Subject: Slide module for our assembly cells

Hello,

We build bench-top assembly and inspection cells and need a motorised linear slide module to carry fixture plates between stations. We expect to take 500 a year. It should be a mid-priced product.

It always lies flat. It must carry 50 kg, with the load's centre of mass up to 80 mm above the middle of the mounting face, over 510 mm of stroke. We need 500 mm/s, reached within 0.05 s, a steady push of 300 N, and repeatability of ±0.01 mm. If control is lost, running into either end at full speed with the full load must do no damage.

The whole module may be 790 mm long, 75 mm high and 215 mm wide, loose leads not counted. Nothing may stand above the mounting face, because our plates overhang. One fitter lifts it, so 14 kg is the limit.

These interfaces are fixed:
- Bed: a machined pad 95 mm wide, with two rows of six M6 threads, rows 46 mm apart, pitch 100 mm.
- Fixture plates: two rows along the travel, 100 mm apart. Each row has two M6 screws 46 mm apart and a 6 mm dowel midway.
- Motor: our standard 200 W, 220 V servo, 0.64 N m (2.2 peak) at 3,000 rpm. It is 60 mm square and 76.5 mm long, with a 50 mm pilot, four 5.5 mm holes on a 70 mm circle, and a 14 x 30 mm shaft with a 5 mm key.
- Signals: two end limits and a home signal, 24 V, on one M12 plug.

The cells are dry and indoors, but dust and small screws fall from above. Greasing must be possible with the module on its bed.

The maker is a general precision machine shop with milling, turning, grinding and sheet cutting. Its suppliers cover castings, forgings, mouldings, extrusions, heat treatment, coatings and catalogue parts.

Regards,
Cell engineering

---

**What the brief asks of the axis**

Load, carriage and turning parts together act like about 80 kg at the carriage. Full speed in 0.05 s is 10 m/s², so 80 x 10 = 800 N. The steady push is 300 N. At the motor's peak thrust of 1,220 N, the 50 kg load takes 1,220 x 50/80 = 760 N. Its centre lies 115 mm above the screw, so the guide sees about 88 N m in pitch.

**Design decisions**

1. **A 10 mm lead ball screw.** 3,000 rpm x 10 mm gives 500 mm/s.
   - Thrust is 0.64 x 2π x 0.88 / 0.010 = 354 N, and 1,220 N at peak.
   - A 5 mm lead reaches only 250 mm/s. A 20 mm lead pushes only 177 N.
   - A toothed-belt axis with 120 mm per turn gives 0.64 x 2π / 0.12 = 34 N. It would need a reducer, and belt stretch works against ±0.01 mm.
   - The screw is 15 mm, rolled. Its nut is ordered preloaded, because 0.05 mm of axial play would miss the repeatability.
   - With a 12.5 mm root and 568 mm free span, its critical speed is 15.1 x 10⁷ x 12.5 / 568² = 5,850 rpm, nearly twice what it runs at.

2. **The motor folded beside the rail.** In line, the length is 12 (end plate) + 684.5 (to the end of the locknut thread) + 15 (coupling grip) + 30 (motor shaft) + 76.5 = 818 mm, over the 790. Above the 30 mm rail, the 60 mm motor makes 90 mm, over the 75. Beside it, a 1:1 HTD 5M belt of 315 mm on two 24-tooth pulleys sets the centres at (315 − 120)/2 = 97.5 mm. The carriage then passes the motor with 11.5 mm to spare, or 9 mm with the motor slid fully in.

3. **One steel U rail as frame and guide.** The alternative is an aluminium base with two bought guides. Two common 34 mm carriages beside a 28 mm nut take 96 mm before any clearance, which can be fitted in, but two rails must then be set parallel on every module. Here the tracks are ground to the base. The rail is 86 wide, so it lies wholly on the 95 mm pad, and 30 high. It is 100Cr6, with its tracks hardened to 60 HRC.

4. **Four circuits of 5 mm balls.** The 76 mm block has 52 loaded balls between its eased track ends. At 1 kN each and 45° contact they carry 52 x 0.707 = 37 kN. The pitch capacity is estimated at 400 N m, against 88 N m under power and 50 x (4,800 − 1,220)/80 x 0.115 = 257 N m on the bumpers. The block is 16MnCr5, case-hardened along its tracks. Balls 0.004 mm oversize give the preload.

5. **A rail length built up from the stroke.** 510 stroke + 2 for the limits' margin + 17.8 for stopping + 100.2 carriage + 24 for the bumpers = 654 mm. Peak thrust stops the load in 8.2 mm, plus about 0.5 mm of delay. The room before each bumper is 8.9 mm.

6. **Thrust taken at the drive end only.** Two 7001 angular-contact bearings, back to back, hold the screw both ways. Four M4 at 0.7 N m clamp their outer rings with about 4 x 0.7/(0.2 x 0.004) = 3,500 N, above the peak thrust. A 608 at the far end floats in its bore. The supports have no dowels to the rail. Each has 0.25 mm of float on its screws and is tightened with the carriage beside it, so the screw lines itself up with the guide.

7. **A fixed cover with the saddle passing round it.** Falling dust and screws meet an extruded cover over the whole rail. The saddle runs beneath it and rises outside its skirts in two wings, which carry the fixture pattern. The wing tops are at 67 mm and the cover's crown is at 65 mm. Wipers clean the channel ahead of the block, and side seals close the slots beside it.

8. **Stops that spare the plastic.** The acetal end caps turn the balls round. Steel posts through them are meant to lead the stop force into the block. Two TPU bumpers at each end take ½ x 80 x 0.5² = 10 J, and what a motor that still pushes at its peak adds.
   - Bumpers 14 mm long that stand out 5 mm would have room for the 10 J only, with a linear rise to 2 x 10/0.005 = 4,000 N. The motor adds 1,220 x 0.005 = 6 J.
   - So they are 21 mm long and stand out 12 mm. The length makes each pair softer, 4,000/5 x 14/21 = 533 N/mm. In 9 mm it rises to 4,800 N, shared by two, and takes ½ x 4,800 x 0.009 = 21.6 J, against 10 + 1,220 x 0.009 = 21 J. That stiffness is assumed: on the pair's 231 mm² it needs a modulus of 48 MPa, to be confirmed for the TPU.

9. **No moving cables.** Three optical sensors clamp in a slotted rail beside the guide, and a flag on the saddle trips them. The limits' leads run in a duct below the slot to a junction with the M12 plug; the home sensor's short lead goes straight to it. The motor's two leads end in free plugs beside the belt case.

**Making 500 a year**

- Rail and block: milled, hardened and ground. The rail also needs stress relief and straightening.
- End plate, bearing housing, motor plate and belt cover: milled from 6061 and anodised. The end plate's bore and rail face are cut in one set-up; the housing is clamped on its finished rail face while its bore is cut.
- Top cover and sensor rail: extruded 6063, sawn and drilled in jigs. The saddle is extruded 6061, milled on its seat, ends and wing tops.
- End caps, turn guides and bumpers: injection moulded. Wipers are moulded onto laser-cut stainless plates, and side seals are cut from extruded nitrile strip.
- Posts, locknut, ring nut, spacers and bearing retainer: turned from C45 and blackened.
- Flag, nut bars and nut strips: laser-cut. Ball retainers are bent from spring wire.
- Bought: screw with nut, bearings, balls, belt, pulleys, motor, sensors and fasteners.

**Assembly, from the screw outwards**

1. Fit the far cap, the screw with its nut, the ring nut and the drive cap to the block.
2. Fill two ball circuits with that side up and spring on their wires. Turn the block over and repeat.
3. Slide the block into the rail. Fit the wipers from both ends.
4. Hang the bearing housing loosely and fit spacers, bearings, retainer and locknut. Tighten it with the carriage at that end.
5. Fit the far bearing, circlip and end plate, and tighten with the carriage at that end.
6. Fit the sensor rail and sensors, then the saddle with its seals and flag.
7. Fit the motor plate and the screw's pulley, and hang the belt on it. Enter the motor's pulley through the plate, fit the nut bars, pull the motor outward with 150 N and tighten it.
8. Close the belt case. The top cover goes on last, because it hides the bed bolts.

For greasing, take off the fixture plate, then the cover with its four screws. The nipple is above the screw on the far cap.

**Check against the brief**

| Target | Verdict |
|---|---|
| 510 mm stroke | Met; 529.8 mm between bumpers |
| 50 kg, centre 80 mm up | Met by estimate; 88 N m, and 257 on the bumpers, against about 400 |
| 500 mm/s | Met at 3,000 rpm |
| Full speed in 0.05 s | Met by calculation; 800 N of 1,220 |
| 300 N steady | To be tested; 354 N before the drag of seals, preloaded nut and bearings, which may take 54 N |
| ±0.01 mm | To be tested, warm too; 1 °C in the screw moves its far end 0.008 mm, and 0.12 mm of belt play moves the carriage 0.01 mm |
| No damage at the ends | To be tested; 21 J with the motor still pushing, against 21.6 J in 9 of the bumpers' 12 mm |
| 790 x 75 x 215 mm | Met; 730.5 x 67 x 193, from saddle to motor connector with the motor slid fully out |
| Nothing above the mounting face | Met; next highest is 2 mm lower |
| 14 kg | Met by estimate; 12.4 kg |
| 95 mm pad, bed and plate patterns, motor | Met; the rail is 86 wide, with 2 x 6 holes at 46 x 100; plate threads at 46 x 100, 6 mm dowel holes midway; motor pilot 50, circle 70 |
| Signals on one M12 plug | Met |
| Falling dust and screws | Missed at the sensors, which are not covered; guide and screw are covered from above, to be tested |
| Greasing on the bed | Met, with fixture plate and cover off |
| 500 a year, mid price | Processes suit the volume; the price stays open until parts and work are costed |

**Weak spots**

- The slots under the cover's skirts stay open, so dust can enter sideways. If the dust test finds it in the tracks, brush strips must close them.
- The sensors lie outside the cover with their slots open upward, so a fallen screw can block a beam. Inductive sensors with upright faces must replace them; their fit beside the saddle and their delay within the 8.9 mm have to be worked out.
- The 14 mm wide bumpers also press on the wiper plates beyond the 9 mm post heads, so in a crash some force reaches the caps. Only (9² − 7²)/(14² − 7²) = 22% of each bumper's face lies over its head. The bending of the 1.21 mm plates has to be worked out, and heads or plates enlarged if they yield. The bumpers overhang the plates' side edges by up to 1.7 mm as well. This needs a test. It must also show that the bumpers don't buckle when 9 of their 21 mm are pressed in.
- Stopping takes 8.7 of the 8.9 mm available. A slower drive response ends on the bumpers, so the 1 ms allowed for delay has to be confirmed with the drive's data.
- There is no brake, so the module must lie flat.
- Balls are picked in 2 micron classes for each gauged rail and block, which costs time.
- Belt tension depends on the fitter's pull, as there is no jack screw. At peak torque the two strands differ by 2.2/0.0191 = 115 N, so 100 N would leave one slack and the pull must be 150 N. Whether that is enough needs a test.

The model that follows still has the optical sensors. I hold back its release until they are changed.

design.py (build123d, millimetres) builds the pieces and their assembly, and ends with product, the parts list, where each made piece names the folder of its shop programs. Its other words: bodies: what moves as one, the first standing still; joins: how the copies of a body hold; joints: a tree, each at 0 in the pose drawn; stops: copies that meet at the end of a range; couples: gears, screws, belts and cables; cables: drawn only; order: each copy with the way it comes from, and how far; show: about six seconds of the product at work; stands: false if it is held, hung or bolted down; mounted: what a wall, door or bench holds; in_place: wound, tied or threaded where it sits; carries: the load of its use; yearly: how many are made in a year; spec: the ratings, loads, sizes and flows of such a product; drives: what moves each axis; tools: tool points with their payload; unit: two parts of one bought reducer or screw. Part 1 of 2:

FILE: design.py
"""Steel-rail linear module, 86 wide, 654 rail, 10 lead, with the motor folded to the left."""
import math

from build123d import *


# x runs along the rail from its far end, the motor lies on the +y side, z = 0 is the rail's underside.
# Plates and round pieces are drawn about the screw's axis, with their own Z along the rail.

# Metric screws: pitch, clearance hole, cap head diameter, hexagon key
METRIC = {2.5: (0.45, 2.9, 4.5, 2), 3: (0.5, 3.4, 5.5, 2.5), 4: (0.7, 4.5, 7, 3), 5: (0.8, 5.5, 8.5, 4), 6: (1, 6.6, 10, 5)}
BUTTON = {3: (5.7, 1.65, 2), 4: (7.6, 2.2, 2.5)}  # ISO 7380: head diameter, height, key
SUNK_D, SUNK_KEY, SUNK_BELOW = 5.6, 1.5, 0.1  # M2.5 countersunk: head diameter, key, and how far it lies under the face
EDGE = 0.5  # edge break and lead-in chamfer
DOWEL_D, DOWEL_L, DOWEL_HOLE = 4, 10, 6  # ISO 2338 m6, half its length in each hole
DOWEL_TIGHT, DOWEL_SLIP = 3.98, 4.03  # reamed: in the piece that keeps the pin, and in the one that comes off
DRAFT = 1  # degrees, on mouldings

# Rail
RAIL_L, RAIL_W, RAIL_H = 654, 86, 30
RAIL_FOOT_H, RAIL_UPPER_W = 12, 84  # the datum edges stand proud of the upper walls
RAIL_SLOPE, RAIL_SHOULDER_Z, RAIL_SHOULDER_R = 30, 25, 2
CHANNEL_W = 62
FLOOR_T, FLOOR_R = 11, 0.762
BASE_ROWS, BASE_PITCH, BASE_COUNT = 46, 100, 6  # M6 bolts to the machine
BOLT_CBORE_D, BOLT_CBORE_H = 11, 6.5  # for ISO 4762 M6
SIDE_HOLES_X, SIDE_HOLE_Z, SIDE_THREAD = range(20, RAIL_L, 200), 18, 5.2  # M2.5, for the sensor rail
END_SCREW_Y, END_SCREW_Z, END_THREAD = 37.5, (5, 22), 13  # M5

# Ball guide
BALL_D, ROW_Y, ROWS_Z = 5, 30, (17.5, 25.5)
ARCH_R, CONTACT_ANGLE = 2.6, 45
PRELOAD = 0.004  # the balls' oversize; each block takes the 2 micron class that gives this in its gauged rail
CROWNING = [(-0.02, 6), (0.05, 1), (0.3, 0)]  # the ends of the block's tracks ease the balls in: relief, distance from the end
TRACK_LEAD_IN = [(-0.05, 1), (0.3, 0)]  # the same at the rail's ends
RELIEF_W, RELIEF = 1.6, 3.8  # in the root of each groove, for the grinding wheel and the retainer wire
RETURN_Y, RETURN_D = 21.5, 5.5
TURN_R, TURN_Y = (ROW_Y - RETURN_Y) / 2, (ROW_Y + RETURN_Y) / 2
ROW_BALLS, BALL_PITCH, TURN_BALL_ANGLE = 15, 5.2, 37  # and two balls in each turn
GUIDE_R, GUIDE_L, GUIDE_PLAY, GUIDE_NIP = 2.4, 6.8, 0.05, 0.06  # each guide wedges between the ends of its pocket
WIRE_D, WIRE_Y, WIRE_BEND, HOOK_L, HOOK_PLAY = 1, 33.1, 2, 3.3, 0.1  # the retainer wire carries its row while the block is turned over

# Block
AXIS_Z = 32  # of screw and motor
SCREW_D, LEAD = 15, 10
CARRIAGE_X, STROKE = 581.75, 510
BLOCK_L, BLOCK_W, BLOCK_BOTTOM, BLOCK_TOP = 76, 58, 12, 46
RIDGE_W, RIDGE_TOP, RIDGE_PLAY = 24, 49.5, 0.03  # covers the nut and locates the saddle
ROOT_RELIEF_D = 2.381  # run-out for the grinding wheel, beside the ridge
BLOCK_BOLTS, BLOCK_THREAD = 46, 10.5  # four M6 on a square
NUT_D, NUT_L, NUT_END = 28, 47, 29
NUT_X = NUT_END - NUT_L / 2
NUT_KEYWAY = (20, 5.1, 2.5)  # length, width, depth
GALLERY_D, GALLERY_L = 31, 6  # grease groove round the nut, at its shoulder; also the grinding wheel's run-out
FEED_D, FEED_Z, LUBE_D, LUBE_AT = 3, 13.7, 3, 3.5  # the drilling from the far cap to that groove, and the nut's lube hole in it
FEED_L = BLOCK_L / 2 + NUT_END - NUT_L + 1
SCREW_ROOM_D = 18
RING_D, RING_L, RING_BEVEL, RING_THREAD, RING_RECESS = 30, 8, 0.7, 10.5, 12.5  # M30 x 1, kept soft in the block by stop-off paint
RING_NOSE_D, RING_NOSE_L, RING_PINS, RING_PIN_D, RING_PIN_DEPTH = 27, 1.5, 23.5, 3, 4

# End caps and wipers
CAP_T, CAP_WALL, CAP_INSET, CAP_BORE, CAP_R = 10, 2.4, 0.3, 17, 4  # it fills the rail's channel to within the inset
POST_Y, POST_Z, POST_D, POST_SEAT, POST_PLAY = 23.5, 6, 6, 1.5, 0.1  # two steel posts hold each cap and carry its wiper
POST_HEAD_D, POST_HEAD_T, POST_NIP, POST_SLOT = 9, 2, 0.03, (1.587, 1.2)  # the post seats in the block, so its head only nips the cap
POST_STUD_L, POST_NECK, POST_THREAD, CAP_THREAD = 6, (3, 1.3), 7.5, 8.5  # M4 stud with its relief, M3 in the head, M4 in the block
SCOOP_D, SCOOP_START = 4.4, 3.5  # the nose that lifts the balls out of the rail's groove
PORT_Z, PORT_D, PORT_BOSS_D, PORT_FLOOR = 17, 6, 13, 1  # M6 grease port above the screw, with room for a 15 coupler
INSERT_D, INSERT_L = 7, 7  # the port's knurled brass insert, moulded in
CHAMBER_TOP, PORT_WAY, METERING = 15.8, 2, (1.2, 0.8)  # grease ways: depth under the port; width and depth of those to the ball turns
CORING_D, CORING_DEPTH = 2, 2.1  # pockets and pin holes that keep the cap's walls even
HOOK_SLOT_Y, HOOK_SLOT = 19, (14, 2.4)  # a deeper slot in each pocket, clear of the ball turns; the retainers hook behind its outer wall
HOOK_Y, LEG_SLOT = HOOK_SLOT_Y + (HOOK_SLOT[1] - WIRE_D) / 2 - HOOK_PLAY, (WIRE_D + 0.2, 1.8)  # width and depth of the slots for their legs
CORING_PINS, POST_CORING = [(18.2, -17.5), (HOOK_SLOT_Y, -10.5), (12, 13.5)], (9, 7.4, 6.5)  # from outside; from inside, round each post, and their depth
WIPER_T, WIPER_PLATE_T, WIPER_TOP, PLATE_GAP = 0.9, 1.21, 13, 2.2  # nitrile, bonded to the back of a steel plate
LIP_ROOT, LIP_TIP, LIP_PRESS = 1.4, 0.6, 0.3  # the lip leans outward from its root, so far from the rail, and bends on it
WIPER_BORE = SCREW_D + 0.4  # a gap seal on the screw; the nut has wipers of its own
RETAINER_HALF, HOOK_TIP = BLOCK_L / 2 + CAP_T - WIRE_D / 2 - 0.05, BLOCK_L / 2 + CAP_T - HOOK_L
POST_L = CAP_T + WIPER_T + POST_SEAT
CARRIAGE_HALF = BLOCK_L / 2 + CAP_T + WIPER_T + WIPER_PLATE_T

# Saddle
SADDLE_L, SADDLE_W, SADDLE_BOTTOM, WING_T, WING_TOP, WING_BEVEL = 75, 112, 31, 10.5, 67, 0.8
TROUGH_Y, TROUGH_Z = 40.5, 41  # where the cover's skirts pass
DECK_TOP, DECK_BEVEL, SADDLE_INNER_W = 57.5, 5.5, 60
TOOL_ROWS, TOOL_PITCH, TOOL_THREAD, TOOL_DOWEL_D, TOOL_DOWEL_DEPTH = 100, 23, 12, 6, 10  # four M6, two 6 H7
TOOL_MOUTH = 0.4  # chamfer of these six holes
SEAL_Y, SEAL_ROOT_W, SEAL_ROOT_H = 34.5, 2, 3
SEAL_T, SEAL_TIP_Y, SEAL_GAP, SEAL_PRESS = 1.2, 40.5, 0.4, 0.5  # clear of the rail at its root, pressing on it at its tip
SHELF_T, SHELF_GAP = 0.8, 0.1  # the seal's shelf roofs the slot between rail and block, from cap to cap
FLAG_X, NOTCH_L, NOTCH_H, NOTCH_DEPTH = -18, 17, 10, 2  # off centre, so that the last sensor is set clear of the motor
FLAG_L, FLAG_T, FLAG_BOTTOM, FLAG_SCREWS, FLAG_SCREW_Z, FLAG_THREAD = 16, 1.21, 22.5, 8, 36, 6

# End supports. They float 0.25 on their screws, and each is tightened with the carriage run up to it, which lines the screw up with the guide.
SUPPORT_W, SUPPORT_BOTTOM, SUPPORT_TOP = 85, 0.5, 59.5
END_PLATE_T, HOUSING_L, LIP_L, LIP_BEVEL = 12, 19.5, 6.5, 1
RECESS_D, RECESS_DEPTH = 10, 6  # side-breaking counterbores
FAR_BEARING, FAR_SEAT, FAR_ROOM_D, FAR_ROOM = (8, 22, 7), 8.5, 16, 10.3  # 608 in an H7 bore, free to float
NIPPLE_ROOM = (8.5, 9)  # takes the grease nipple when the bumper gives
FIXED_BEARING, SHOULDER_T, SHOULDER_D = (12, 28, 8), 2.5, 23.5  # two 7001 in an H7 bore
RETAINER_D, RETAINER_T, RETAINER_PCD, RETAINER_GAP, RETAINER_THREAD = 44, 4, 36, 0.6, 9.5  # M4 at 0.7 N m; a matched pair may be 0.5 narrow
RETAINER_SPIGOT_D, RETAINER_SPIGOT_L = FIXED_BEARING[1] - 0.1, HOUSING_L + RETAINER_GAP - SHOULDER_T - 2 * FIXED_BEARING[2]
SPACER_D, SPACER_BORE, SPACER_L = 17, 12.05, 4
LOCKNUT_AF, LOCKNUT_D, LOCKNUT_L, LOCKNUT_BEVEL = 19.05, 22.1, 7.5, 1.5  # M12 x 1
# Two bumpers of 95 Shore A at each end, in line with the cap posts. They take 21 J, the full load at full speed with the motor still pushing, within 9 of the 12 that they stand out, at 4.8 kN.
BUMPER_D, BUMPER_BORE, BUMPER_L, BUMPER_OUT = 14, 7, 21, 12  # the wiper screw's head passes into the bore
BUMPER_POCKET_D, BUMPER_FOOT_T, BUMPER_NIP = 17, 2, 0.3  # the foot is pressed into a pocket that leaves room to bulge
BUMPER_POCKET = BUMPER_L - BUMPER_OUT

# Ball screw
SCREW_BALL_D, SCREW_GROOVE = 3.3, 1.25
FAR_SHOULDER_X, FAR_JOURNAL_D, FAR_JOURNAL_L = -0.5, 8.005, 9  # k5
CLIP_T, CLIP_GROOVE_D, CLIP_GROOVE_W = 0.8, 7.6, 0.9  # DIN 471
BEARING_X = RAIL_L + SHOULDER_T
DRIVE_SHOULDER_X = BEARING_X - SPACER_L
LOCKNUT_X = BEARING_X + 2 * FIXED_BEARING[2] + SPACER_L
PULLEY_X = LOCKNUT_X + 8
DRIVE_D, DRIVE_L = 10, 27

# Top cover
COVER_L, COVER_W, COVER_T, SKIRT_T, SKIRT_BOTTOM, COVER_R = RAIL_L + 24.5, 88, 2, 1.3, 45.5, 1.5
CROWN_Z, CROWN_W, CROWN_R, FLANK_R = 65, 45, 5, 8
VAULT_W, VAULT_TOP_W, VAULT_Z = 31, 25, 62.3  # hollow under the crown
GROOVES_Y, GROOVE_W = [12 + 1.5 * k for k in range(5)], 0.8
COVER_SCREW_X, COVER_SCREW_Y, COVER_THREAD = (-7, RAIL_L + 6), 37, 9.5  # M4

# Belt case
CASE_X = RAIL_L + HOUSING_L
CASE_W, CASE_H, CASE_R = 175, 62, 3
CASE_MIDDLE = (CASE_W - RAIL_W) / 2
CASE_DEPTH, CASE_CROWN, CASE_BLEND, CORNER_ROUND = 42.5, 2.5, 2, 2.2
CROWN_SPAN = CASE_W + 2
CORNER_REACH, CORNER_R, CORNER_SEAT = 8.4, 4.2, 21  # the cover screws' recesses
CORNER_SCREW, CORNER_INSET = 2.5, 3.6  # they pass the nut bars over the motor's whole travel
PLATE_LIP = 1.5
PLATE_T, PLATE_PLAY = 6, 0.1  # the motor plate nests in the cover
RIM_WALL, RIM_DEPTH, RIM_R, CASE_WALL, CASE_FLOOR, POCKET_R = 1.2, 12, 2.1, 3, 40, 6
PLATE_SCREWS, PLATE_THREAD, PLATE_DOWELS = (52, 40), 11.5, 60  # M5
MOTOR_Y = 97.5
SLIDE_IN, SLIDE_OUT = 2.5, 1.5  # the motor's travel for slackening and tensioning the belt
NUT_BAR_W, NUT_BAR_T = 8, 4.76  # two tapped bars inside the case slide with the motor and take its four M5, whose heads lie in the motor's corners

# Belt drive: HTD 5M, 1:1. The screw's pulley guides the belt; the motor's has no flanges, and draws out of the belt with the motor.
BELT_PITCH, BELT_W, BELT_TEETH, PULLEY_TEETH = 5, 15, 63, 24
BELT_BACK, BELT_LAND = 1.17, 0.57
BELT_TOOTH = [(0.58, 1.94), (1.07, 1.61), (1.44, 0.97), (1.8, 0)]  # half a tooth: along the belt, below the land
PULLEY_D, PULLEY_GROOVE, PULLEY_FACE, FLANGE_D, FLANGE_T, HUB_D, HUB_L = 37.05, (3.25, 3.05, 2.16, 1.48), 17, 42, 1.5, 27, 8
KEYS = {10: (3, 1.8, 1.4), 14: (5, 3, 2.3)}  # DIN 6885, by shaft: width, depth in the shaft, depth in the hub
KEY_L = 16
KEY_X = PULLEY_X + 1.5 + KEY_L / 2

# Servo motor, 60 frame; at this length it is the 200 W type
MOTOR_W, MOTOR_L, MOTOR_R, MOTOR_FLANGE_T, MOTOR_BODY_L = 60, 76.5, 6, 7, 53
MOTOR_PCD, MOTOR_HOLE_D, PILOT_D, PILOT_L, SHAFT_D, SHAFT_L = 70, 5.5, 50, 3, 14, 30  # the standard 60 flange, with plain holes
MOTOR_RELIEF, ENCODER_W, ENCODER_L, ENCODER_RIB_W, ENCODER_EAR = 10.3, 45, 19.5, 26, (7, 3.5)
ENCODER_HOOD, ENCODER_HOOD_Z, HOODS_X, HOODS_Y = (7, 24, 13), -66.5, 34, -6  # the hoods grip the two leads
POWER_HOOD, POWER_HOOD_Z = (8, 15, 22), -40
# The plugs lie free beside the case, their mouths level with its back, so that mate and fingers have room. Their 300 leads are drawn shorter
PLUG_D, PLUG_L, POWER_PLUG_Y, ENCODER_PLUG_Y = 13, 36, 144, 163
PLUG_X = CASE_X + CASE_DEPTH + CASE_CROWN - PLUG_L
ROTOR_D, ROTOR_L, ROTOR_Z = 29, 32, 13

# Sensors
TRACK_T, TRACK_WALL, TRACK_LIP, TRACK_TOP, TRACK_MOUTH, TRACK_SLOT, TRACK_END = 6.5, 2, 1, 23, 3.6, 6.6, 10
DUCT_BOTTOM, ACCESS_D = 1, 6
# The limits trip 1 past the stroke and 9 before the bumpers. Peak thrust stops 80 kg (load, carriage, turning parts) from 500 mm/s in 8.2, after 0.5 of delay.
LIMIT_MARGIN = 1
LIMITS_X = [RAIL_L / 2 + FLAG_X + s * ((STROKE + FLAG_L) / 2 + LIMIT_MARGIN) for s in (-1, 1)]
SENSORS_X, JUNCTION_X = (LIMITS_X[0], LIMITS_X[1] - 46, LIMITS_X[1]), 460  # far limit, home, drive-end limit
SENSOR_SCREWS, SENSOR_TAB, SENSOR_BODY, SENSOR_SLOT = 19, (25.4, 7, 2), (7, 21, 13.4), (5, 9)
SENSOR_TOP, JUNCTION_BODY = 29.5, (40, 11.5, 20)
STRIP_L, STRIP_W, STRIP_T = 27, 6.2, 3.04

PAYLOAD_KG, MOTOR_NM, MOTOR_PEAK_NM, MOTOR_RPM, EFFICIENCY = 50, 0.64, 2.2, 3000, 0.88

SIDES = (-1, 1)
UP = (Align.CENTER, Align.CENTER, Align.MIN)
DOWN = (Align.CENTER, Align.CENTER, Align.MAX)
END_SCREWS = [(s * END_SCREW_Y, z - AXIS_Z) for s in SIDES for z in END_SCREW_Z]
POSTS = [(s * POST_Y, POST_Z) for s in SIDES]
ROWS = [(s, z - AXIS_Z) for s in SIDES for z in ROWS_Z]
ROW_X = [(k - (ROW_BALLS - 1) / 2) * BALL_PITCH for k in range(ROW_BALLS)]


def grid(a, b, middle=0):
    """The corners of a rectangle."""
    return [(middle + s * a / 2, t * b / 2) for s in SIDES for t in SIDES]


BASE_HOLES = [(RAIL_L / 2 + (k - (BASE_COUNT - 1) / 2) * BASE_PITCH, s * BASE_ROWS / 2) for s in SIDES for k in range(BASE_COUNT)]
RETAINER_HOLES = grid(RETAINER_PCD / math.sqrt(2), RETAINER_PCD / math.sqrt(2))
MOTOR_SQUARE = MOTOR_PCD / math.sqrt(2)
MOTOR_HOLES = grid(MOTOR_SQUARE, MOTOR_SQUARE)
CORNER_HOLES = grid(CASE_W - 2 * CORNER_INSET, CASE_H - 2 * CORNER_INSET, CASE_MIDDLE)


def facing(way, x, y=0, up=0):
    """A plane across the rail at x, y and so far above the screw's axis, which looks along +x or -x."""
    return Plane(origin=(x, y, AXIS_Z + up), x_dir=(0, way, 0), z_dir=(way, 0, 0))


def sideways(way, x, y, z):
    """A plane along the rail, which looks along +y or -y."""
    return Plane(origin=(x, y, z), x_dir=(-way, 0, 0), z_dir=(0, way, 0))


def underside(x, y, z=0):
    return Plane(origin=(x, y, z), x_dir=(1, 0, 0), z_dir=(0, 0, -1))


def both_halves(half):
    return half + [(-u, v) for u, v in reversed(half)]


def core_d(d):
    return round(d - METRIC[d][0], 2)


def drilled_depth(d, thread):
    return thread + 2.5 * METRIC[d][0]


def blind(d, depth):
    Cylinder(d / 2, depth, align=DOWN, mode=Mode.SUBTRACT)


def tapped(d, thread):
    blind(d, thread)
    blind(core_d(d), drilled_depth(d, thread))


def mouth(d, size=EDGE):
    Cone(d / 2, d / 2 + size, size, align=DOWN, mode=Mode.SUBTRACT)


def seat(d, depth):
    """A bore with a lead-in."""
    blind(d, depth)
    mouth(d)


def near(shapes, *points):
    """The vertex or edge nearest to each point."""
    return [shapes.sort_by_distance(p)[0] for p in points]


def slope_z(y):
    """Height of the rail's sloping top."""
    return RAIL_SHOULDER_Z + (RAIL_UPPER_W / 2 - y) * math.tan(math.radians(RAIL_SLOPE))


# ---------------------------------------------------------------- rail and cover

def ball_track():
    """What a row of balls takes from rail and block: a gothic arch in each, with a relief."""
    across, up = ((2 * ARCH_R - BALL_D) * f(math.radians(CONTACT_ANGLE)) for f in (math.cos, math.sin))
    with BuildSketch() as track:
        Rectangle(2 * ARCH_R, 2 * ARCH_R)
        for centre in grid(across, up):
            with Locations(centre):
                Circle(ARCH_R, mode=Mode.INTERSECT)
        Rectangle(2 * RELIEF, RELIEF_W)
    return track.sketch


def track_end(profile):
    """The flare at a track's end, which lies at Z = 0."""
    with BuildPart() as flare:
        with BuildSketch(Plane.XZ):
            Polygon((0, -profile[0][1]), *[(BALL_D / 2 + relief, -depth) for relief, depth in profile], (0, 0), align=None)
        revolve(axis=Axis.Z)
    return flare.part


def rail_section():
    foot, wall, inner = RAIL_W / 2, RAIL_UPPER_W / 2, CHANNEL_W / 2
    crest = wall - (RAIL_H - RAIL_SHOULDER_Z) / math.tan(math.radians(RAIL_SLOPE))
    with BuildSketch() as section:
        Polygon(*both_halves([(foot, 0), (foot, RAIL_FOOT_H), (wall, RAIL_FOOT_H + foot - wall), (wall, RAIL_SHOULDER_Z),
                              (crest, RAIL_H), (inner, RAIL_H), (inner, FLOOR_T)]), align=None)
        fillet(near(section.vertices(), *[(s * wall, RAIL_SHOULDER_Z) for s in SIDES]), RAIL_SHOULDER_R)
        fillet(near(section.vertices(), *[(s * inner, FLOOR_T) for s in SIDES]), FLOOR_R)
        with Locations(*[(s * ROW_Y, z) for s in SIDES for z in ROWS_Z]):
            add(ball_track(), mode=Mode.SUBTRACT)
    return section.sketch


def make_rail():
    with BuildPart() as rail:
        extrude(Plane.YZ * rail_section(), amount=RAIL_L, dir=(1, 0, 0))
        with Locations(*[(x, y, FLOOR_T) for x, y in BASE_HOLES]):
            blind(METRIC[6][1], FLOOR_T)
            seat(BOLT_CBORE_D, BOLT_CBORE_H)
        with Locations(*[sideways(s, x, s * RAIL_UPPER_W / 2, SIDE_HOLE_Z) for s in SIDES for x in SIDE_HOLES_X]):
            tapped(2.5, SIDE_THREAD)
        with Locations(facing(-1, 0), facing(1, RAIL_L)):
            with Locations(*END_SCREWS):
                tapped(5, END_THREAD)
            with Locations(*[(s * ROW_Y, y) for s, y in ROWS]):
                add(track_end(TRACK_LEAD_IN), mode=Mode.SUBTRACT)
    return rail.part


def cover_section():
    flank_z, half = SUPPORT_TOP + COVER_T, COVER_W / 2
    sweep = math.acos(1 - (CROWN_Z - flank_z) / (CROWN_R + FLANK_R))
    middle = (CROWN_W / 2 + CROWN_R * math.sin(sweep), CROWN_Z - CROWN_R * (1 - math.cos(sweep)))
    foot = (CROWN_W / 2 + (CROWN_R + FLANK_R) * math.sin(sweep), flank_z)
    with BuildSketch() as section:
        with BuildLine():
            Line((0, CROWN_Z), (CROWN_W / 2, CROWN_Z))
            RadiusArc((CROWN_W / 2, CROWN_Z), middle, CROWN_R)
            RadiusArc(middle, foot, -FLANK_R)
            Polyline(foot, (half, flank_z), (half, SKIRT_BOTTOM), (half - SKIRT_T, SKIRT_BOTTOM), (half - SKIRT_T, SUPPORT_TOP),
                     (VAULT_W / 2, SUPPORT_TOP), (VAULT_TOP_W / 2, VAULT_Z), (0, VAULT_Z), (0, CROWN_Z))
        make_face()
        fillet(near(section.vertices(), (half, flank_z)), COVER_R)
        fillet(near(section.vertices(), (VAULT_W / 2, SUPPORT_TOP), (VAULT_TOP_W / 2, VAULT_Z)), 3)
        fillet(near(section.vertices(), (half, SKIRT_BOTTOM), (half - SKIRT_T, SKIRT_BOTTOM), (half - SKIRT_T, SUPPORT_TOP)), 0.4)
        with Locations(*[(y, CROWN_Z) for y in GROOVES_Y]):
            RegularPolygon(GROOVE_W / 2, 4, mode=Mode.SUBTRACT)
        mirror(about=Plane.YZ)
    return section.sketch


def make_top_cover():
    with BuildPart() as cover:
        extrude(Plane.YZ.offset(-END_PLATE_T) * cover_section(), amount=COVER_L, dir=(1, 0, 0))
        with Locations(*[(x, s * COVER_SCREW_Y, SUPPORT_TOP + COVER_T) for x in COVER_SCREW_X for s in SIDES]):
            blind(METRIC[4][1], COVER_T)
    return cover.part


# ---------------------------------------------------------------- end supports

def support_outline(top):
    with BuildSketch() as outline:
        with Locations((0, (SUPPORT_BOTTOM + top) / 2 - AXIS_Z)):
            Rectangle(SUPPORT_W, top - SUPPORT_BOTTOM)
    return outline.sketch


def support_recesses():
    """The screw heads' recesses: the upper ones open to the side, the lower ones to the side and the base."""
    r = RECESS_D / 2
    with BuildSketch() as recesses:
        for x, y in END_SCREWS:
            drop = RECESS_D if y + AXIS_Z == END_SCREW_Z[0] else 0
            with Locations((x + math.copysign(r, x), y - drop / 2)):
                if drop:
                    RectangleRounded(2 * RECESS_D, RECESS_D + drop, r)
                else:
                    SlotOverall(2 * RECESS_D, RECESS_D)
    return recesses.sketch


def support_holes(length, cover_screw):
    """What both supports have: the rail's screws, pockets for the bumpers, and threads for the cover."""
    with Locations(*[(x, y, length) for x, y in END_SCREWS]):
        blind(METRIC[5][1], length)
    with Locations(*[underside(x, y) for x, y in POSTS]):
        seat(BUMPER_POCKET_D, BUMPER_POCKET)
    with Locations(*[sideways(1, s * COVER_SCREW_Y, SUPPORT_TOP - AXIS_Z, cover_screw) for s in SIDES]):
        tapped(4, COVER_THREAD)


def make_end_plate():
    with BuildPart() as plate:
        extrude(support_outline(SUPPORT_TOP), amount=END_PLATE_T)
        extrude(Plane.XY.offset(END_PLATE_T) * support_recesses(), amount=-RECESS_DEPTH, mode=Mode.SUBTRACT)
        chamfer(plate.faces().sort_by(Axis.Z)[-1].edges(), EDGE)
        support_holes(END_PLATE_T, -COVER_SCREW_X[0])
        with Locations(underside(0, 0)):
            seat(FAR_BEARING[1], FAR_SEAT)
            blind(FAR_ROOM_D, FAR_ROOM)
        with Locations(underside(0, PORT_Z)):
            blind(*NIPPLE_ROOM)
    return plate.part


def make_bearing_housing():
    lip_top = AXIS_Z + CASE_H / 2
    with BuildPart() as housing:
        extrude(support_outline(SUPPORT_TOP), amount=HOUSING_L)
        extrude(Plane.XY.offset(HOUSING_L) * support_outline(lip_top), amount=-LIP_L)
        chamfer(housing.faces().sort_by(Axis.Z)[0].edges().filter_by(Axis.Y), EDGE)
        chamfer(housing.edges().filter_by(Axis.Z).group_by(Axis.Y)[-1], LIP_BEVEL)
        extrude(Plane.XY.offset(HOUSING_L) * support_recesses(), amount=-RECESS_DEPTH, mode=Mode.SUBTRACT)
        support_holes(HOUSING_L, COVER_SCREW_X[1] - RAIL_L)
        with Locations((0, 0, HOUSING_L)):
            seat(FIXED_BEARING[1], HOUSING_L - SHOULDER_T)
            blind(SHOULDER_D, HOUSING_L)
            with Locations(*RETAINER_HOLES):
                tapped(4, RETAINER_THREAD)
            with Locations(*grid(*PLATE_SCREWS)):
                tapped(5, PLATE_THREAD)
            with GridLocations(PLATE_DOWELS, 0, 2, 1):
                blind(DOWEL_TIGHT, DOWEL_HOLE)
    return housing.part


def make_bumper():
    narrow = BUMPER_L * math.tan(math.radians(DRAFT / 2))
    with BuildPart() as bumper:
        Cylinder((BUMPER_POCKET_D + BUMPER_NIP) / 2, BUMPER_FOOT_T, align=UP)
        Cone(BUMPER_D / 2 + narrow, BUMPER_D / 2, BUMPER_L, align=UP)
        Cone(BUMPER_BORE / 2 + narrow, BUMPER_BORE / 2, BUMPER_L, align=UP, mode=Mode.SUBTRACT)
        fillet(bumper.faces().sort_by(Axis.Z)[-1].outer_wire().edges(), 1)
        fillet(bumper.edges().filter_by(GeomType.CIRCLE).group_by(Axis.Z)[1].sort_by(SortBy.RADIUS)[0], 0.8)
    return bumper.part


def make_bearing_retainer():
    """Its spigot bears on the outer rings while the flange still stands clear of the housing."""
    with BuildPart() as retainer:
        Cylinder(RETAINER_D / 2, RETAINER_T, align=UP)
        Cylinder(RETAINER_SPIGOT_D / 2, RETAINER_SPIGOT_L, align=DOWN)
        chamfer(retainer.faces().sort_by(Axis.Z)[-1].edges(), EDGE)
        chamfer(retainer.faces().sort_by(Axis.Z)[0].edges(), 0.3)
        Hole(SHOULDER_D / 2)
        with Locations(*RETAINER_HOLES):
            Hole(METRIC[4][1] / 2)
    return retainer.part


def make_spacer():
    with BuildPart() as spacer:
        Cylinder(SPACER_D / 2, SPACER_L, align=UP)
        Hole(SPACER_BORE / 2)
        chamfer(spacer.edges().filter_by(GeomType.CIRCLE), 0.3)
    return spacer.part


def make_locknut():
    with BuildPart() as nut:
        Cylinder(LOCKNUT_D / 2, LOCKNUT_L, align=UP)
        chamfer(nut.edges().filter_by(GeomType.CIRCLE), LOCKNUT_BEVEL)
        with BuildSketch():
            RegularPolygon(LOCKNUT_AF / 2, 6, major_radius=False)
        extrude(amount=LOCKNUT_L, mode=Mode.INTERSECT)
        Hole(FIXED_BEARING[0] / 2)
        with Locations(sideways(1, 0, LOCKNUT_AF / 2, LOCKNUT_L / 2)):
            blind(4, LOCKNUT_AF / 2)
    return nut.part


# ---------------------------------------------------------------- carriage

def block_outline():
    """The block's section about the screw's axis, without its grooves."""
    bottom, top, ridge = (z - AXIS_Z for z in (BLOCK_BOTTOM, BLOCK_TOP, RIDGE_TOP))
    return both_halves([(BLOCK_W / 2, bottom), (BLOCK_W / 2, top), (RIDGE_W / 2, top), (RIDGE_W / 2, ridge)])


def make_block():
    with BuildPart() as block:
        with BuildSketch(facing(1, -BLOCK_L / 2)):
            Polygon(*block_outline(), align=None)
            with Locations(*[(s * ROW_Y, y) for s, y in ROWS]):
                add(ball_track(), mode=Mode.SUBTRACT)
            with Locations(*[(s * RETURN_Y, y) for s, y in ROWS]):
                Circle(RETURN_D / 2, mode=Mode.SUBTRACT)
            with Locations(*[(s * (RIDGE_W + ROOT_RELIEF_D) / 2, BLOCK_TOP - AXIS_Z) for s in SIDES]):
                Circle(ROOT_RELIEF_D / 2, mode=Mode.SUBTRACT)
            Circle(SCREW_ROOM_D / 2, mode=Mode.SUBTRACT)
        extrude(amount=BLOCK_L)
        with Locations(facing(-1, NUT_END - NUT_L)):
            blind(GALLERY_D, GALLERY_L)
        with Locations(facing(-1, -BLOCK_L / 2, 0, FEED_Z)):
            blind(FEED_D, FEED_L)
        with Locations(facing(1, BLOCK_L / 2)):
            blind(NUT_D, BLOCK_L / 2 - NUT_END + NUT_L)
            blind(RING_D - 1, RING_RECESS)
            blind(RING_D, RING_THREAD)
        with Locations(*[facing(way, way * BLOCK_L / 2) for way in SIDES]):
            with Locations(*POSTS):
                blind(POST_D + POST_PLAY, POST_SEAT)
                tapped(4, CAP_THREAD)
            with Locations(*[(s * ROW_Y, y) for s, y in ROWS]):
                add(track_end(CROWNING), mode=Mode.SUBTRACT)
        with Locations(*[(x, y, BLOCK_TOP) for x, y in grid(BLOCK_BOLTS, BLOCK_BOLTS)]):
            tapped(6, BLOCK_THREAD)
        with Locations(sideways(-1, NUT_X, -BLOCK_W / 2, AXIS_Z)):
            blind(5, BLOCK_W / 2)
    return block.part


def make_ring_nut():
    """Clamps the ball nut against its shoulder; turned by a pin spanner."""
    with BuildPart() as ring:
        with Locations((0, 0, RING_NOSE_L)):
            Cylinder(RING_D / 2, RING_L - RING_NOSE_L, align=UP)
        chamfer(ring.edges().filter_by(GeomType.CIRCLE), RING_BEVEL)
        Cylinder(RING_NOSE_D / 2, RING_NOSE_L, align=UP)
        Hole(SCREW_ROOM_D / 2)
        with Locations(*[(s * RING_PINS / 2, 0, RING_L) for s in SIDES]):
            blind(RING_PIN_D, RING_PIN_DEPTH)
    return ring.part


def turn_plane(s, y):
    """The plane of one ball turn: its origin lies on the cap's inner face, its Z along the turn's axis."""
    return Plane(origin=(s * TURN_Y, y, 0), x_dir=(1, 0, 0), z_dir=(0, -1, 0))


def cap_turns():
    """The room that the four ball turns and their guides take from the cap."""
    with BuildPart() as turns:
        with Locations(*[turn_plane(s, y) for s, y in ROWS]):
            Torus(TURN_R, RETURN_D / 2)
            Cylinder(TURN_R, RETURN_D)
            Cylinder(GUIDE_R + GUIDE_PLAY, GUIDE_L - GUIDE_NIP)
    return turns.part


def cap_chamber():
    """The grease chamber, which the block's end closes and a collar keeps from the screw. It feeds the block's drilling and, by narrow grooves, the ball turns."""
    bottom, top = BLOCK_BOTTOM + CAP_INSET + CAP_WALL - AXIS_Z, BLOCK_TOP - CAP_INSET - CAP_WALL - AXIS_Z
    half, ridge = RETURN_Y - RETURN_D / 2 - CAP_WALL, RIDGE_W / 2 - CAP_WALL
    with BuildPart() as chamber:
        with BuildSketch() as outline:
            Polygon(*both_halves([(half, bottom), (half, top), (ridge, top), (ridge, CHAMBER_TOP)]), align=None)
            fillet(outline.vertices(), 1.2)
        extrude(amount=CAP_T - CAP_WALL, taper=DRAFT)
        flare = CAP_T * math.tan(math.radians(DRAFT))
        Cone(CAP_BORE / 2 + CAP_WALL, CAP_BORE / 2 + CAP_WALL + flare, CAP_T, align=UP, mode=Mode.SUBTRACT)
        with Locations((0, PORT_Z, PORT_WAY)):
            Cone(PORT_BOSS_D / 2 + 0.5, PORT_BOSS_D / 2 + 0.5 + flare, CAP_T, align=UP, mode=Mode.SUBTRACT)
        with Locations(*[(s * (half + 1.5), y) for s, y in ROWS]):
            Box(6, *METERING, align=UP)
    return chamber.part


def core_pin(d, depth):
    """A moulded hole, d at its bottom."""
    Cone(d / 2, d / 2 + depth * math.tan(math.radians(0.6 * DRAFT)), depth, align=DOWN, mode=Mode.SUBTRACT)


def cap_coring():
    """Pin holes in the inner face, round the posts."""
    wide, high, depth = POST_CORING
    with BuildPart() as pins:
        with Locations(*[(x, y + 0.6) for x, y in POSTS]):
            with GridLocations(wide, high, 2, 2):
                Cone(CORING_D / 2 + depth * math.tan(math.radians(DRAFT)), CORING_D / 2, depth, align=UP)
    return pins.part


def make_end_cap():
    """Z = 0 lies on the block's end."""
    half, bottom, top = CHANNEL_W / 2 - CAP_INSET, BLOCK_BOTTOM + CAP_INSET - AXIS_Z, BLOCK_TOP - CAP_INSET - AXIS_Z
    between, tower = sum(ROWS_Z) / 2 - AXIS_Z, [(RIDGE_W / 2 + 4, top), (PORT_D / 2, PORT_Z + PORT_BOSS_D / 2)]
    with BuildPart() as cap:
        with BuildSketch() as outline:
            Polygon(*both_halves([(half, bottom), (half, top), *tower]), align=None)
            fillet(outline.vertices().filter_by(lambda v: v.Y > 0), CAP_R)
            fillet(outline.vertices().filter_by(lambda v: v.Y < 0), 1)
        extrude(amount=CAP_T, taper=DRAFT / 2)
        with Locations(*[(s * ROW_Y, y, SCOOP_START) for s, y in ROWS]):
            Cone(SCOOP_D / 2, SCOOP_D / 2 - 0.1, CAP_T - SCOOP_START, align=UP)
        add(cap_turns(), mode=Mode.SUBTRACT)
        add(cap_chamber(), mode=Mode.SUBTRACT)
        add(cap_coring(), mode=Mode.SUBTRACT)
        with BuildSketch(Plane.XY.offset(CAP_T)):
            with Locations(*[(s * (RETURN_Y - 0.3), between) for s in SIDES]):
                RectangleRounded(7, 15, 1.2)
            with Locations(*[(s * TURN_Y, y) for s in SIDES for y in (between, between + 6.5)]):
                SlotOverall(4, CORING_D)
        extrude(amount=-CORING_DEPTH, mode=Mode.SUBTRACT)
        with BuildSketch(Plane.XY.offset(CAP_T - CORING_DEPTH)):
            with GridLocations(2 * HOOK_SLOT_Y, 0, 2, 1):
                with Locations((0, between)):
                    SlotOverall(*HOOK_SLOT, rotation=90)
        extrude(amount=-CORING_DEPTH, mode=Mode.SUBTRACT)
        with BuildSketch(Plane.XY.offset(CAP_T)):
            with Locations(*[(s * POST_Y, -0.6) for s in SIDES]):
                SlotOverall(10, CORING_D)
        extrude(amount=CAP_WALL - CAP_T, taper=DRAFT, mode=Mode.SUBTRACT)
        with Locations((0, 0, CAP_T)):
            core_pin(CAP_BORE, CAP_T)
            with Locations(*[(s * x, y) for x, y in CORING_PINS for s in SIDES]):
                core_pin(CORING_D, CAP_T - CAP_WALL)
            with Locations(*POSTS):
                core_pin(POST_D + POST_PLAY, CAP_T)
                blind(POST_HEAD_D + 0.4, POST_HEAD_T - WIPER_T - POST_NIP)
            with Locations((0, PORT_Z)):
                blind(INSERT_D, INSERT_L)
                core_pin(core_d(PORT_D), CAP_T - PORT_FLOOR)
            with Locations(*[(s * (HOOK_Y + WIRE_Y) / 2, y) for s, y in ROWS]):  # slots for the retainers' legs
                Box(WIRE_Y - HOOK_Y, *LEG_SLOT, align=DOWN, mode=Mode.SUBTRACT)
    return cap.part


def make_cap_post():
    """Holds the cap, and leads the bumper's force past it into the block. Z = 0 is the head's face, on which the wiper plate seats."""
    neck_d, neck_l = POST_NECK
    with BuildPart() as post:
        Cylinder(POST_HEAD_D / 2, POST_HEAD_T, align=DOWN)
        Cylinder(POST_D / 2, POST_L, align=DOWN)
        Cylinder(neck_d / 2, POST_L + neck_l, align=DOWN)
        with Locations((0, 0, -POST_L - neck_l)):
            add(shank(4, POST_STUD_L - neck_l))
        tapped(3, POST_THREAD)
        Box(POST_HEAD_D, *POST_SLOT, align=DOWN, mode=Mode.SUBTRACT)
    return post.part


def make_turn_guide():
    """The inner wall of a ball turn; its flat side, Z = 0, lies on the block's end."""
    with BuildPart() as guide:
        with Locations(Plane.XZ):
            Cylinder(GUIDE_R, GUIDE_L)
            Torus(TURN_R, RETURN_D / 2, mode=Mode.SUBTRACT)
        split(bisect_by=Plane.XY)
    return guide.part


def make_ball_retainer():
    """Keeps a row of balls in the block when it is off the rail. The straight lies along X, the hooks toward -Y."""
    leg, tip = HOOK_Y - WIRE_Y, HOOK_TIP
    with BuildPart() as wire:
        with BuildLine() as path:
            FilletPolyline((-tip, leg), (-RETAINER_HALF, leg), (-RETAINER_HALF, 0), (RETAINER_HALF, 0), (RETAINER_HALF, leg), (tip, leg), radius=WIRE_BEND)
        with BuildSketch(Plane(origin=(-tip, leg, 0), z_dir=(-1, 0, 0))):
            Circle(WIRE_D / 2)
        sweep(path=path.wire())
    return wire.part


def wiper_outline(gap, top=WIPER_TOP):
    """Follows the walls and floor of the rail's channel at that gap."""
    bottom = FLOOR_T + gap - AXIS_Z
    with BuildSketch() as outline:
        with Locations((0, (top + bottom) / 2)):
            RectangleRounded(CHANNEL_W - 2 * gap, top - bottom, 1)
    return outline.sketch


def wiper_layer(start, end, top):
    """A layer that fills channel and tracks, from one (gap to the rail, Z) to another."""
    (gap, z), (end_gap, end_z) = start, end
    with BuildPart() as layer:
        loft([Plane.XY.offset(z) * wiper_outline(gap, top), Plane.XY.offset(end_z) * wiper_outline(end_gap, top)], ruled=True)
        with Locations(*[(s * ROW_Y, y, z) for s, y in ROWS]):
            if gap == end_gap:
                Cylinder(BALL_D / 2 - gap, end_z - z, align=UP)
            else:
                Cone(BALL_D / 2 - gap, BALL_D / 2 - end_gap, end_z - z, align=UP)
    return layer.part


def lip_back():
    """What lies within the lip's back, which slopes from its root to the rail."""
    return wiper_layer((LIP_ROOT, 0), (-LIP_PRESS, WIPER_T + WIPER_PLATE_T - LIP_TIP), 0)


def make_wiper():
    """Z = 0 lies on the cap."""
    front = WIPER_T + WIPER_PLATE_T
    with BuildPart() as wiper:
        add(lip_back())
        add(wiper_layer((-LIP_PRESS, front - LIP_TIP), (-LIP_PRESS, front), 0))
        add(wiper_layer((PLATE_GAP - 0.2, WIPER_T), (LIP_TIP - LIP_PRESS, front), 2), mode=Mode.SUBTRACT)
        split(bisect_by=Plane.XZ.offset(AXIS_Z - RAIL_H))
        extrude(wiper_outline(LIP_ROOT), amount=WIPER_T)
        Hole(WIPER_BORE / 2)
        with Locations(*POSTS):
            Hole(POST_HEAD_D / 2 + 0.2)
    return wiper.part


def wiper_plate_outline():
    with BuildSketch() as outline:
        add(wiper_outline(PLATE_GAP, WIPER_TOP - WIPER_T))
        Circle(SCREW_ROOM_D / 2, mode=Mode.SUBTRACT)
        with Locations(*POSTS):
            Circle(METRIC[3][1] / 2, mode=Mode.SUBTRACT)
    return outline.sketch


def make_wiper_plate():
    with BuildPart() as plate:
        extrude(wiper_plate_outline(), amount=WIPER_PLATE_T)
    return plate.part


def saddle_section(stock=0):
    """The extruded section; stock is what is left on the wing tops and the block's seat."""
    half, inner, ridge = SADDLE_W / 2, SADDLE_INNER_W / 2, RIDGE_W / 2 + RIDGE_PLAY - stock
    wing = half - WING_T
    with BuildSketch() as section:
        Polygon(*both_halves([(ridge, RIDGE_TOP + 0.5 - stock), (ridge, BLOCK_TOP - stock), (inner - stock, BLOCK_TOP - stock), (inner - stock, SADDLE_BOTTOM),
                              (half, SADDLE_BOTTOM), (half, WING_TOP + stock), (wing, WING_TOP + stock), (wing, TROUGH_Z), (TROUGH_Y, TROUGH_Z),
                              (TROUGH_Y, DECK_TOP - DECK_BEVEL), (TROUGH_Y - DECK_BEVEL, DECK_TOP)]), align=None)
        fillet(near(section.vertices(), *[(s * y, z) for s in SIDES for y, z in ((wing, TROUGH_Z), (TROUGH_Y, TROUGH_Z), (half, SADDLE_BOTTOM))]), EDGE)
        with Locations(*[(s * SEAL_Y, SADDLE_BOTTOM) for s in SIDES]):
            RectangleRounded(SEAL_ROOT_W, 2 * SEAL_ROOT_H, 0.4, mode=Mode.SUBTRACT)
    return section.sketch


def flag_notch():
    with BuildSketch(sideways(1, FLAG_X, SADDLE_W / 2, SADDLE_BOTTOM + NOTCH_H)) as notch:
        RectangleRounded(NOTCH_L, NOTCH_H + 3, 2.1, align=(Align.CENTER, Align.MAX))
    return notch.sketch


def make_saddle():
    with BuildPart() as saddle:
        extrude(Plane.YZ * saddle_section(), amount=SADDLE_L / 2, both=True)
        with BuildSketch(Plane.XY.offset(SADDLE_BOTTOM)) as plan:
            Rectangle(SADDLE_L, SADDLE_W)
            chamfer(plan.vertices(), WING_BEVEL)
        extrude(amount=WING_TOP, mode=Mode.INTERSECT)
        chamfer(saddle.edges().group_by(Axis.Z)[-1], EDGE)
        with Locations(*[(x, y, DECK_TOP) for x, y in grid(BLOCK_BOLTS, BLOCK_BOLTS)]):
            blind(METRIC[6][1], DECK_TOP - BLOCK_TOP)
            blind(BOLT_CBORE_D, BOLT_CBORE_H)
        with Locations(*[(x, y, WING_TOP) for x, y in grid(2 * TOOL_PITCH, TOOL_ROWS)]):
            tapped(6, TOOL_THREAD)
            mouth(6, TOOL_MOUTH)
        with Locations(*[(0, s * TOOL_ROWS / 2, WING_TOP) for s in SIDES]):
            blind(TOOL_DOWEL_D, TOOL_DOWEL_DEPTH)
            mouth(TOOL_DOWEL_D, TOOL_MOUTH)
        extrude(flag_notch(), amount=-NOTCH_DEPTH, mode=Mode.SUBTRACT)
        with Locations(*[sideways(1, FLAG_X + s * FLAG_SCREWS / 2, SADDLE_W / 2 - NOTCH_DEPTH, FLAG_SCREW_Z) for s in SIDES]):
            tapped(3, FLAG_THREAD)
    return saddle.part


def seal_section():
    inner, outer = SEAL_Y - SEAL_ROOT_W / 2 + 0.02, SEAL_Y + SEAL_ROOT_W / 2 - 0.02
    lip, top = SEAL_T / math.cos(math.radians(RAIL_SLOPE)), SADDLE_BOTTOM + SEAL_ROOT_H
    tip, heel, shelf = slope_z(SEAL_TIP_Y) - SEAL_PRESS, BLOCK_W / 2 + SHELF_GAP, SADDLE_BOTTOM - SHELF_T
    with BuildSketch() as section:
        Polygon((heel, shelf), (inner, shelf), (SEAL_TIP_Y, tip), (SEAL_TIP_Y, tip + lip), (outer, slope_z(outer) + SEAL_GAP + lip),
                (outer, top), (inner, top), (inner, SADDLE_BOTTOM), (heel, SADDLE_BOTTOM), align=None)
        fillet(section.vertices() - near(section.vertices(), (inner, SADDLE_BOTTOM)), 0.35)
    return section.sketch


def make_side_seal():
    with BuildPart() as seal:
        extrude(Plane.YZ * seal_section(), amount=BLOCK_L / 2, both=True)
    return seal.part


def flag_outline():
    top = SADDLE_BOTTOM + NOTCH_H - 0.5
    with BuildSketch() as outline:
        with Locations((0, (top + FLAG_BOTTOM) / 2 - FLAG_SCREW_Z)):
            RectangleRounded(FLAG_L, top - FLAG_BOTTOM, 2)
        with GridLocations(FLAG_SCREWS, 0, 2, 1):
            Circle(METRIC[3][1] / 2, mode=Mode.SUBTRACT)
    return outline.sketch


def make_sensor_flag():
    with BuildPart() as flag:
        extrude(flag_outline(), amount=FLAG_T)
    return flag.part


# ---------------------------------------------------------------- belt case

def case_outline(inset=0, radius=CASE_R):
    with BuildSketch() as outline:
        with Locations((CASE_MIDDLE, 0)):
            RectangleRounded(CASE_W - 2 * inset, CASE_H - 2 * inset, radius)
    return outline.sketch


def motor_slots():
    with BuildSketch() as slots:
        with Locations((MOTOR_Y + (SLIDE_OUT - SLIDE_IN) / 2, 0)):
            SlotCenterToCenter(SLIDE_IN + SLIDE_OUT, PILOT_D + 0.1)
            with Locations(*MOTOR_HOLES):
                SlotCenterToCenter(SLIDE_IN + SLIDE_OUT, METRIC[5][1])
    return slots.sketch


def make_motor_plate():
    with BuildPart() as plate:
        extrude(case_outline(), amount=PLATE_LIP)
        extrude(case_outline(RIM_WALL + PLATE_PLAY, RIM_R), amount=PLATE_T)
        chamfer(plate.faces().sort_by(Axis.Z)[-1].edges(), 0.3)
        extrude(motor_slots(), amount=PLATE_T, mode=Mode.SUBTRACT)
        Hole(RETAINER_D / 2 + 0.5)
        with Locations(*grid(*PLATE_SCREWS)):
            Hole(METRIC[5][1] / 2)
        with GridLocations(PLATE_DOWELS, 0, 2, 1):
            Hole(DOWEL_SLIP / 2)
        with Locations(*CORNER_HOLES):
            Hole(CORNER_SCREW / 2)
    return plate.part


def nut_bar_outline():
    with BuildSketch() as outline:
        SlotCenterToCenter(MOTOR_SQUARE, NUT_BAR_W)
    return outline.sketch


def make_nut_bar():
    with BuildPart() as bar:
        extrude(nut_bar_outline(), amount=NUT_BAR_T)
        with GridLocations(MOTOR_SQUARE, 0, 2, 1):
            Hole(5 / 2)
    return bar.part

def back_outline():
    """The cover behind its screws' seats: a recess in each corner, with rounded edges."""
    with BuildSketch() as outline:
        with Locations((CASE_MIDDLE, 0)):
            Rectangle(CASE_W, CASE_H)
        with Locations(*grid(CASE_W, CASE_H, CASE_MIDDLE)):
            RectangleRounded(2 * CORNER_REACH, 2 * CORNER_REACH, CORNER_R, mode=Mode.SUBTRACT)
        edges = grid(CASE_W, CASE_H - 2 * CORNER_REACH, CASE_MIDDLE) + grid(CASE_W - 2 * CORNER_REACH, CASE_H, CASE_MIDDLE)
        fillet(near(outline.vertices(), *edges), CORNER_ROUND)
    return outline.sketch


def belt_room():
    """The deep pocket, which keeps a post in each corner."""
    post = CORNER_REACH + CASE_WALL
    with BuildSketch() as room:
        with Locations((CASE_MIDDLE, 0)):
            Rectangle(CASE_W - 2 * CASE_WALL, CASE_H - 2 * CASE_WALL)
        with Locations(*grid(CASE_W, CASE_H, CASE_MIDDLE)):
            RegularPolygon(1.9 * post, 4, mode=Mode.SUBTRACT)
        fillet(room.vertices(), POCKET_R)
    return room.sketch


def make_belt_cover():
    """Z = 0 is the motor plate's outer face."""
    with BuildPart() as cover:
        extrude(Plane.XY.offset(PLATE_LIP) * case_outline(), amount=CORNER_SEAT - PLATE_LIP)
        extrude(Plane.XY.offset(CORNER_SEAT) * back_outline(), amount=CASE_DEPTH, dir=(0, 0, 1))
        with BuildSketch(Plane.XZ):  # the crowned back
            with BuildLine():
                left, right = CASE_MIDDLE - CROWN_SPAN / 2, CASE_MIDDLE + CROWN_SPAN / 2
                ThreePointArc((left, CASE_DEPTH), (CASE_MIDDLE, CASE_DEPTH + CASE_CROWN), (right, CASE_DEPTH))
                Polyline((right, CASE_DEPTH), (right, 0), (left, 0), (left, CASE_DEPTH))
            make_face()
        extrude(amount=CASE_H, both=True, mode=Mode.INTERSECT)
        fillet(cover.faces().sort_by(Axis.Z)[-1].edges(), CASE_BLEND)
        extrude(case_outline(RIM_WALL, RIM_R), amount=RIM_DEPTH, mode=Mode.SUBTRACT)
        extrude(belt_room(), amount=CASE_FLOOR, dir=(0, 0, 1), mode=Mode.SUBTRACT)
        with Locations(*[(x, y, CORNER_SEAT) for x, y in CORNER_HOLES]):
            blind(METRIC[CORNER_SCREW][1], CORNER_SEAT - RIM_DEPTH)
    return cover.part


# ---------------------------------------------------------------- sensor rail

TRACK_Y = RAIL_UPPER_W / 2 + TRACK_T


def track_section():
    """A T-slot for the sensors above, a duct for their leads below."""
    back, foot, w = RAIL_UPPER_W / 2, RAIL_W / 2 + 0.2, TRACK_WALL
    ledge = RAIL_FOOT_H + 1.3
    with BuildSketch() as section:
        Polygon((foot, DUCT_BOTTOM), (TRACK_Y + 1.5, DUCT_BOTTOM), (TRACK_Y + 1.5, DUCT_BOTTOM + 2.5), (TRACK_Y + 0.3, DUCT_BOTTOM + 2.5),
                (TRACK_Y + 0.3, DUCT_BOTTOM + 1.2), (foot + 1.2, DUCT_BOTTOM + 1.2), (foot + 1.2, ledge - 0.3), (TRACK_Y, ledge - 0.3),
                (TRACK_Y, TRACK_TOP), (back, TRACK_TOP), (back, ledge), (foot, ledge - 1.2), align=None)
        with Locations((back + w, SIDE_HOLE_Z)):
            Rectangle(TRACK_T - w - TRACK_LIP, TRACK_SLOT, align=(Align.MIN, Align.CENTER), mode=Mode.SUBTRACT)
        with Locations((TRACK_Y, SIDE_HOLE_Z)):
            Rectangle(4 * TRACK_LIP, TRACK_MOUTH, mode=Mode.SUBTRACT)
        fillet(section.vertices(), 0.4)
    return section.sketch


def make_sensor_rail():
    with BuildPart() as track:
        extrude(Plane.YZ.offset(TRACK_END) * track_section(), amount=RAIL_L - 2 * TRACK_END, dir=(1, 0, 0))
        with Locations(*[sideways(1, x, TRACK_Y, SIDE_HOLE_Z) for x in SIDE_HOLES_X]):
            blind(METRIC[2.5][1], TRACK_T)
            blind(ACCESS_D, TRACK_LIP + 1)
            with Locations((0, 0, TRACK_WALL - TRACK_T)):
                mouth(METRIC[2.5][1], (SUNK_D - METRIC[2.5][1]) / 2 + SUNK_BELOW)
    return track.part


def strip_outline():
    with BuildSketch() as outline:
        RectangleRounded(STRIP_L, STRIP_W, 1)
    return outline.sketch


def make_nut_strip():
    with BuildPart() as strip:
        extrude(strip_outline(), amount=STRIP_T)
        with GridLocations(SENSOR_SCREWS, 0, 2, 1):
            Hole(3 / 2)
    return strip.part


# ---------------------------------------------------------------- bought parts

def socket(af, depth):
    with BuildPart() as key:
        with BuildSketch():
            RegularPolygon(af / 2, 6, major_radius=False)
        extrude(amount=-depth)
    return key.part


def shank(d, length):
    with BuildPart() as rod:
        Cylinder(d / 2, length, align=DOWN)
        chamfer(rod.edges().sort_by(Axis.Z)[0], 0.12 * d)
    return rod.part


def make_cap_screw(d, length):
    """ISO 4762"""
    with BuildPart() as screw:
        Cylinder(METRIC[d][2] / 2, d, align=UP)
        chamfer(screw.edges().sort_by(Axis.Z)[-1], 0.08 * d)
        add(shank(d, length))
        add(Pos(0, 0, d) * socket(METRIC[d][3], 0.55 * d), mode=Mode.SUBTRACT)
    return screw.part


def make_button_screw(d, length):
    """ISO 7380"""
    head, height, key = BUTTON[d]
    with BuildPart() as screw:
        with BuildSketch(Plane.XZ):
            with BuildLine():
                Polyline((0.4 * head - 0.25 * d, height), (0, height), (0, 0), (head / 2, 0), (head / 2, 0.15 * height))
                RadiusArc((head / 2, 0.15 * height), (0.4 * head - 0.25 * d, height), -0.55 * head)
            make_face()
        revolve(axis=Axis.Z)
        add(shank(d, length))
        add(Pos(0, 0, height) * socket(key, 0.6 * height), mode=Mode.SUBTRACT)
    return screw.part


def make_set_screw(d, length):
    """ISO 4026"""
    with BuildPart() as screw:
        add(shank(d, length))
        add(socket(d / 2, 0.4 * min(d, length)), mode=Mode.SUBTRACT)
    return screw.part


def make_sunk_screw(d, length):
    """ISO 10642"""
    with BuildPart() as screw:
        add(shank(d, length))
        Cone(d / 2, SUNK_D / 2, (SUNK_D - d) / 2, align=DOWN)
        add(socket(SUNK_KEY, 1.1), mode=Mode.SUBTRACT)
    return screw.part


def make_insert():
    with BuildPart() as insert:
        Cylinder(INSERT_D / 2, INSERT_L, align=DOWN)
        Hole(PORT_D / 2)
    return insert.part


def make_dowel():
    with BuildPart() as pin:
        Cylinder(DOWEL_D / 2, DOWEL_L, align=UP)
        chamfer(pin.edges().filter_by(GeomType.CIRCLE), 0.4)
    return pin.part


def make_ball():
    with BuildPart() as ball:
        Sphere((BALL_D + PRELOAD) / 2)
    return ball.part


def make_key(shaft):
    """DIN 6885 A"""
    with BuildPart() as key:
        with BuildSketch():
            SlotOverall(KEY_L, KEYS[shaft][0])
        extrude(amount=KEYS[shaft][0])
        chamfer(key.faces().sort_by(Axis.Z)[0].edges() + key.faces().sort_by(Axis.Z)[-1].edges(), 0.2 if shaft <= 10 else 0.3)
    return key.part


def keyway(shaft, z):
    """On the +Y side of a shaft that lies along Z."""
    width, depth, _ = KEYS[shaft]
    with BuildSketch(sideways(1, 0, shaft / 2 - depth, z)) as slot:
        SlotOverall(KEY_L, width, rotation=90)
    extrude(slot.sketch, amount=width, mode=Mode.SUBTRACT)


def make_floating_ring(outer):
    """One ring of the 608."""
    bore, outside, width = FAR_BEARING
    with BuildPart() as ring:
        Cylinder(outside / 2 if outer else 6.25, width, align=UP)
        Hole(6.45 if outer else bore / 2, 2 * width)
        chamfer(ring.edges().filter_by(GeomType.CIRCLE).group_by(SortBy.RADIUS)[-1 if outer else 0], 0.3)
    return ring.part


def make_fixed_ring(outer):
    """One ring of a 7001; the inner one is drawn with the balls."""
    bore, outside, width = FIXED_BEARING
    middle, ball = (bore + outside) / 4, 0.29 * (outside - bore)
    with BuildPart() as ring:
        Cylinder(outside / 2 if outer else middle - 0.3 * ball, width, align=UP)
        Hole(middle + 0.35 * ball if outer else bore / 2, 2 * width)
        chamfer(ring.edges().filter_by(GeomType.CIRCLE).group_by(SortBy.RADIUS)[-1 if outer else 0], 0.3)
        with Locations((0, 0, width / 2)):
            if outer:
                Torus(middle, ball / 2 + 0.02, mode=Mode.SUBTRACT)
            else:
                with PolarLocations(middle, round(4.6 * middle / ball)):
                    Sphere(ball / 2)
    return ring.part


def make_circlip():
    """DIN 471, 8 x 0.8"""
    inner = CLIP_GROOVE_D / 2
    with BuildPart() as clip:
        with BuildSketch():
            with Locations((0, 0.3)):
                Circle(inner + 1.2)
            with Locations((0, -inner - 0.9)):
                RectangleRounded(6.6, 4, 0.8)
            Circle(inner, mode=Mode.SUBTRACT)
            Rectangle(1.8, 2 * CLIP_GROOVE_D, align=(Align.CENTER, Align.MAX), mode=Mode.SUBTRACT)
            with Locations((-2.1, -5.4), (2.1, -5.4)):
                Circle(0.6, mode=Mode.SUBTRACT)
        extrude(amount=CLIP_T)
    return clip.part


def make_grease_nipple():
    """DIN 71412 A, M6"""
    with BuildPart() as nipple:
        Cylinder(PORT_D / 2, 5.5, align=DOWN)
        chamfer(nipple.edges().group_by(Axis.Z)[0], 0.6)
        with BuildSketch():
            RegularPolygon(3.5, 6, major_radius=False, rotation=30)
        extrude(amount=3)
        with BuildSketch(Plane.XZ):
            Polygon((0, 3), (3, 3), (2.45, 4.4), (2.45, 5.8), (3.25, 6.8), (3.25, 7.9), (1.6, 10.5), (0, 10.5), align=None)
        revolve(axis=Axis.Z)
        with Locations((0, 0, 10.5)):
            Cylinder(1, 1, mode=Mode.SUBTRACT)
            with Locations((0, 0, -0.9)):
                Sphere(0.9)  # the ball that closes it
        with Locations((0, 0, 3)):
            blind(2.5, 8.5)
    return nipple.part
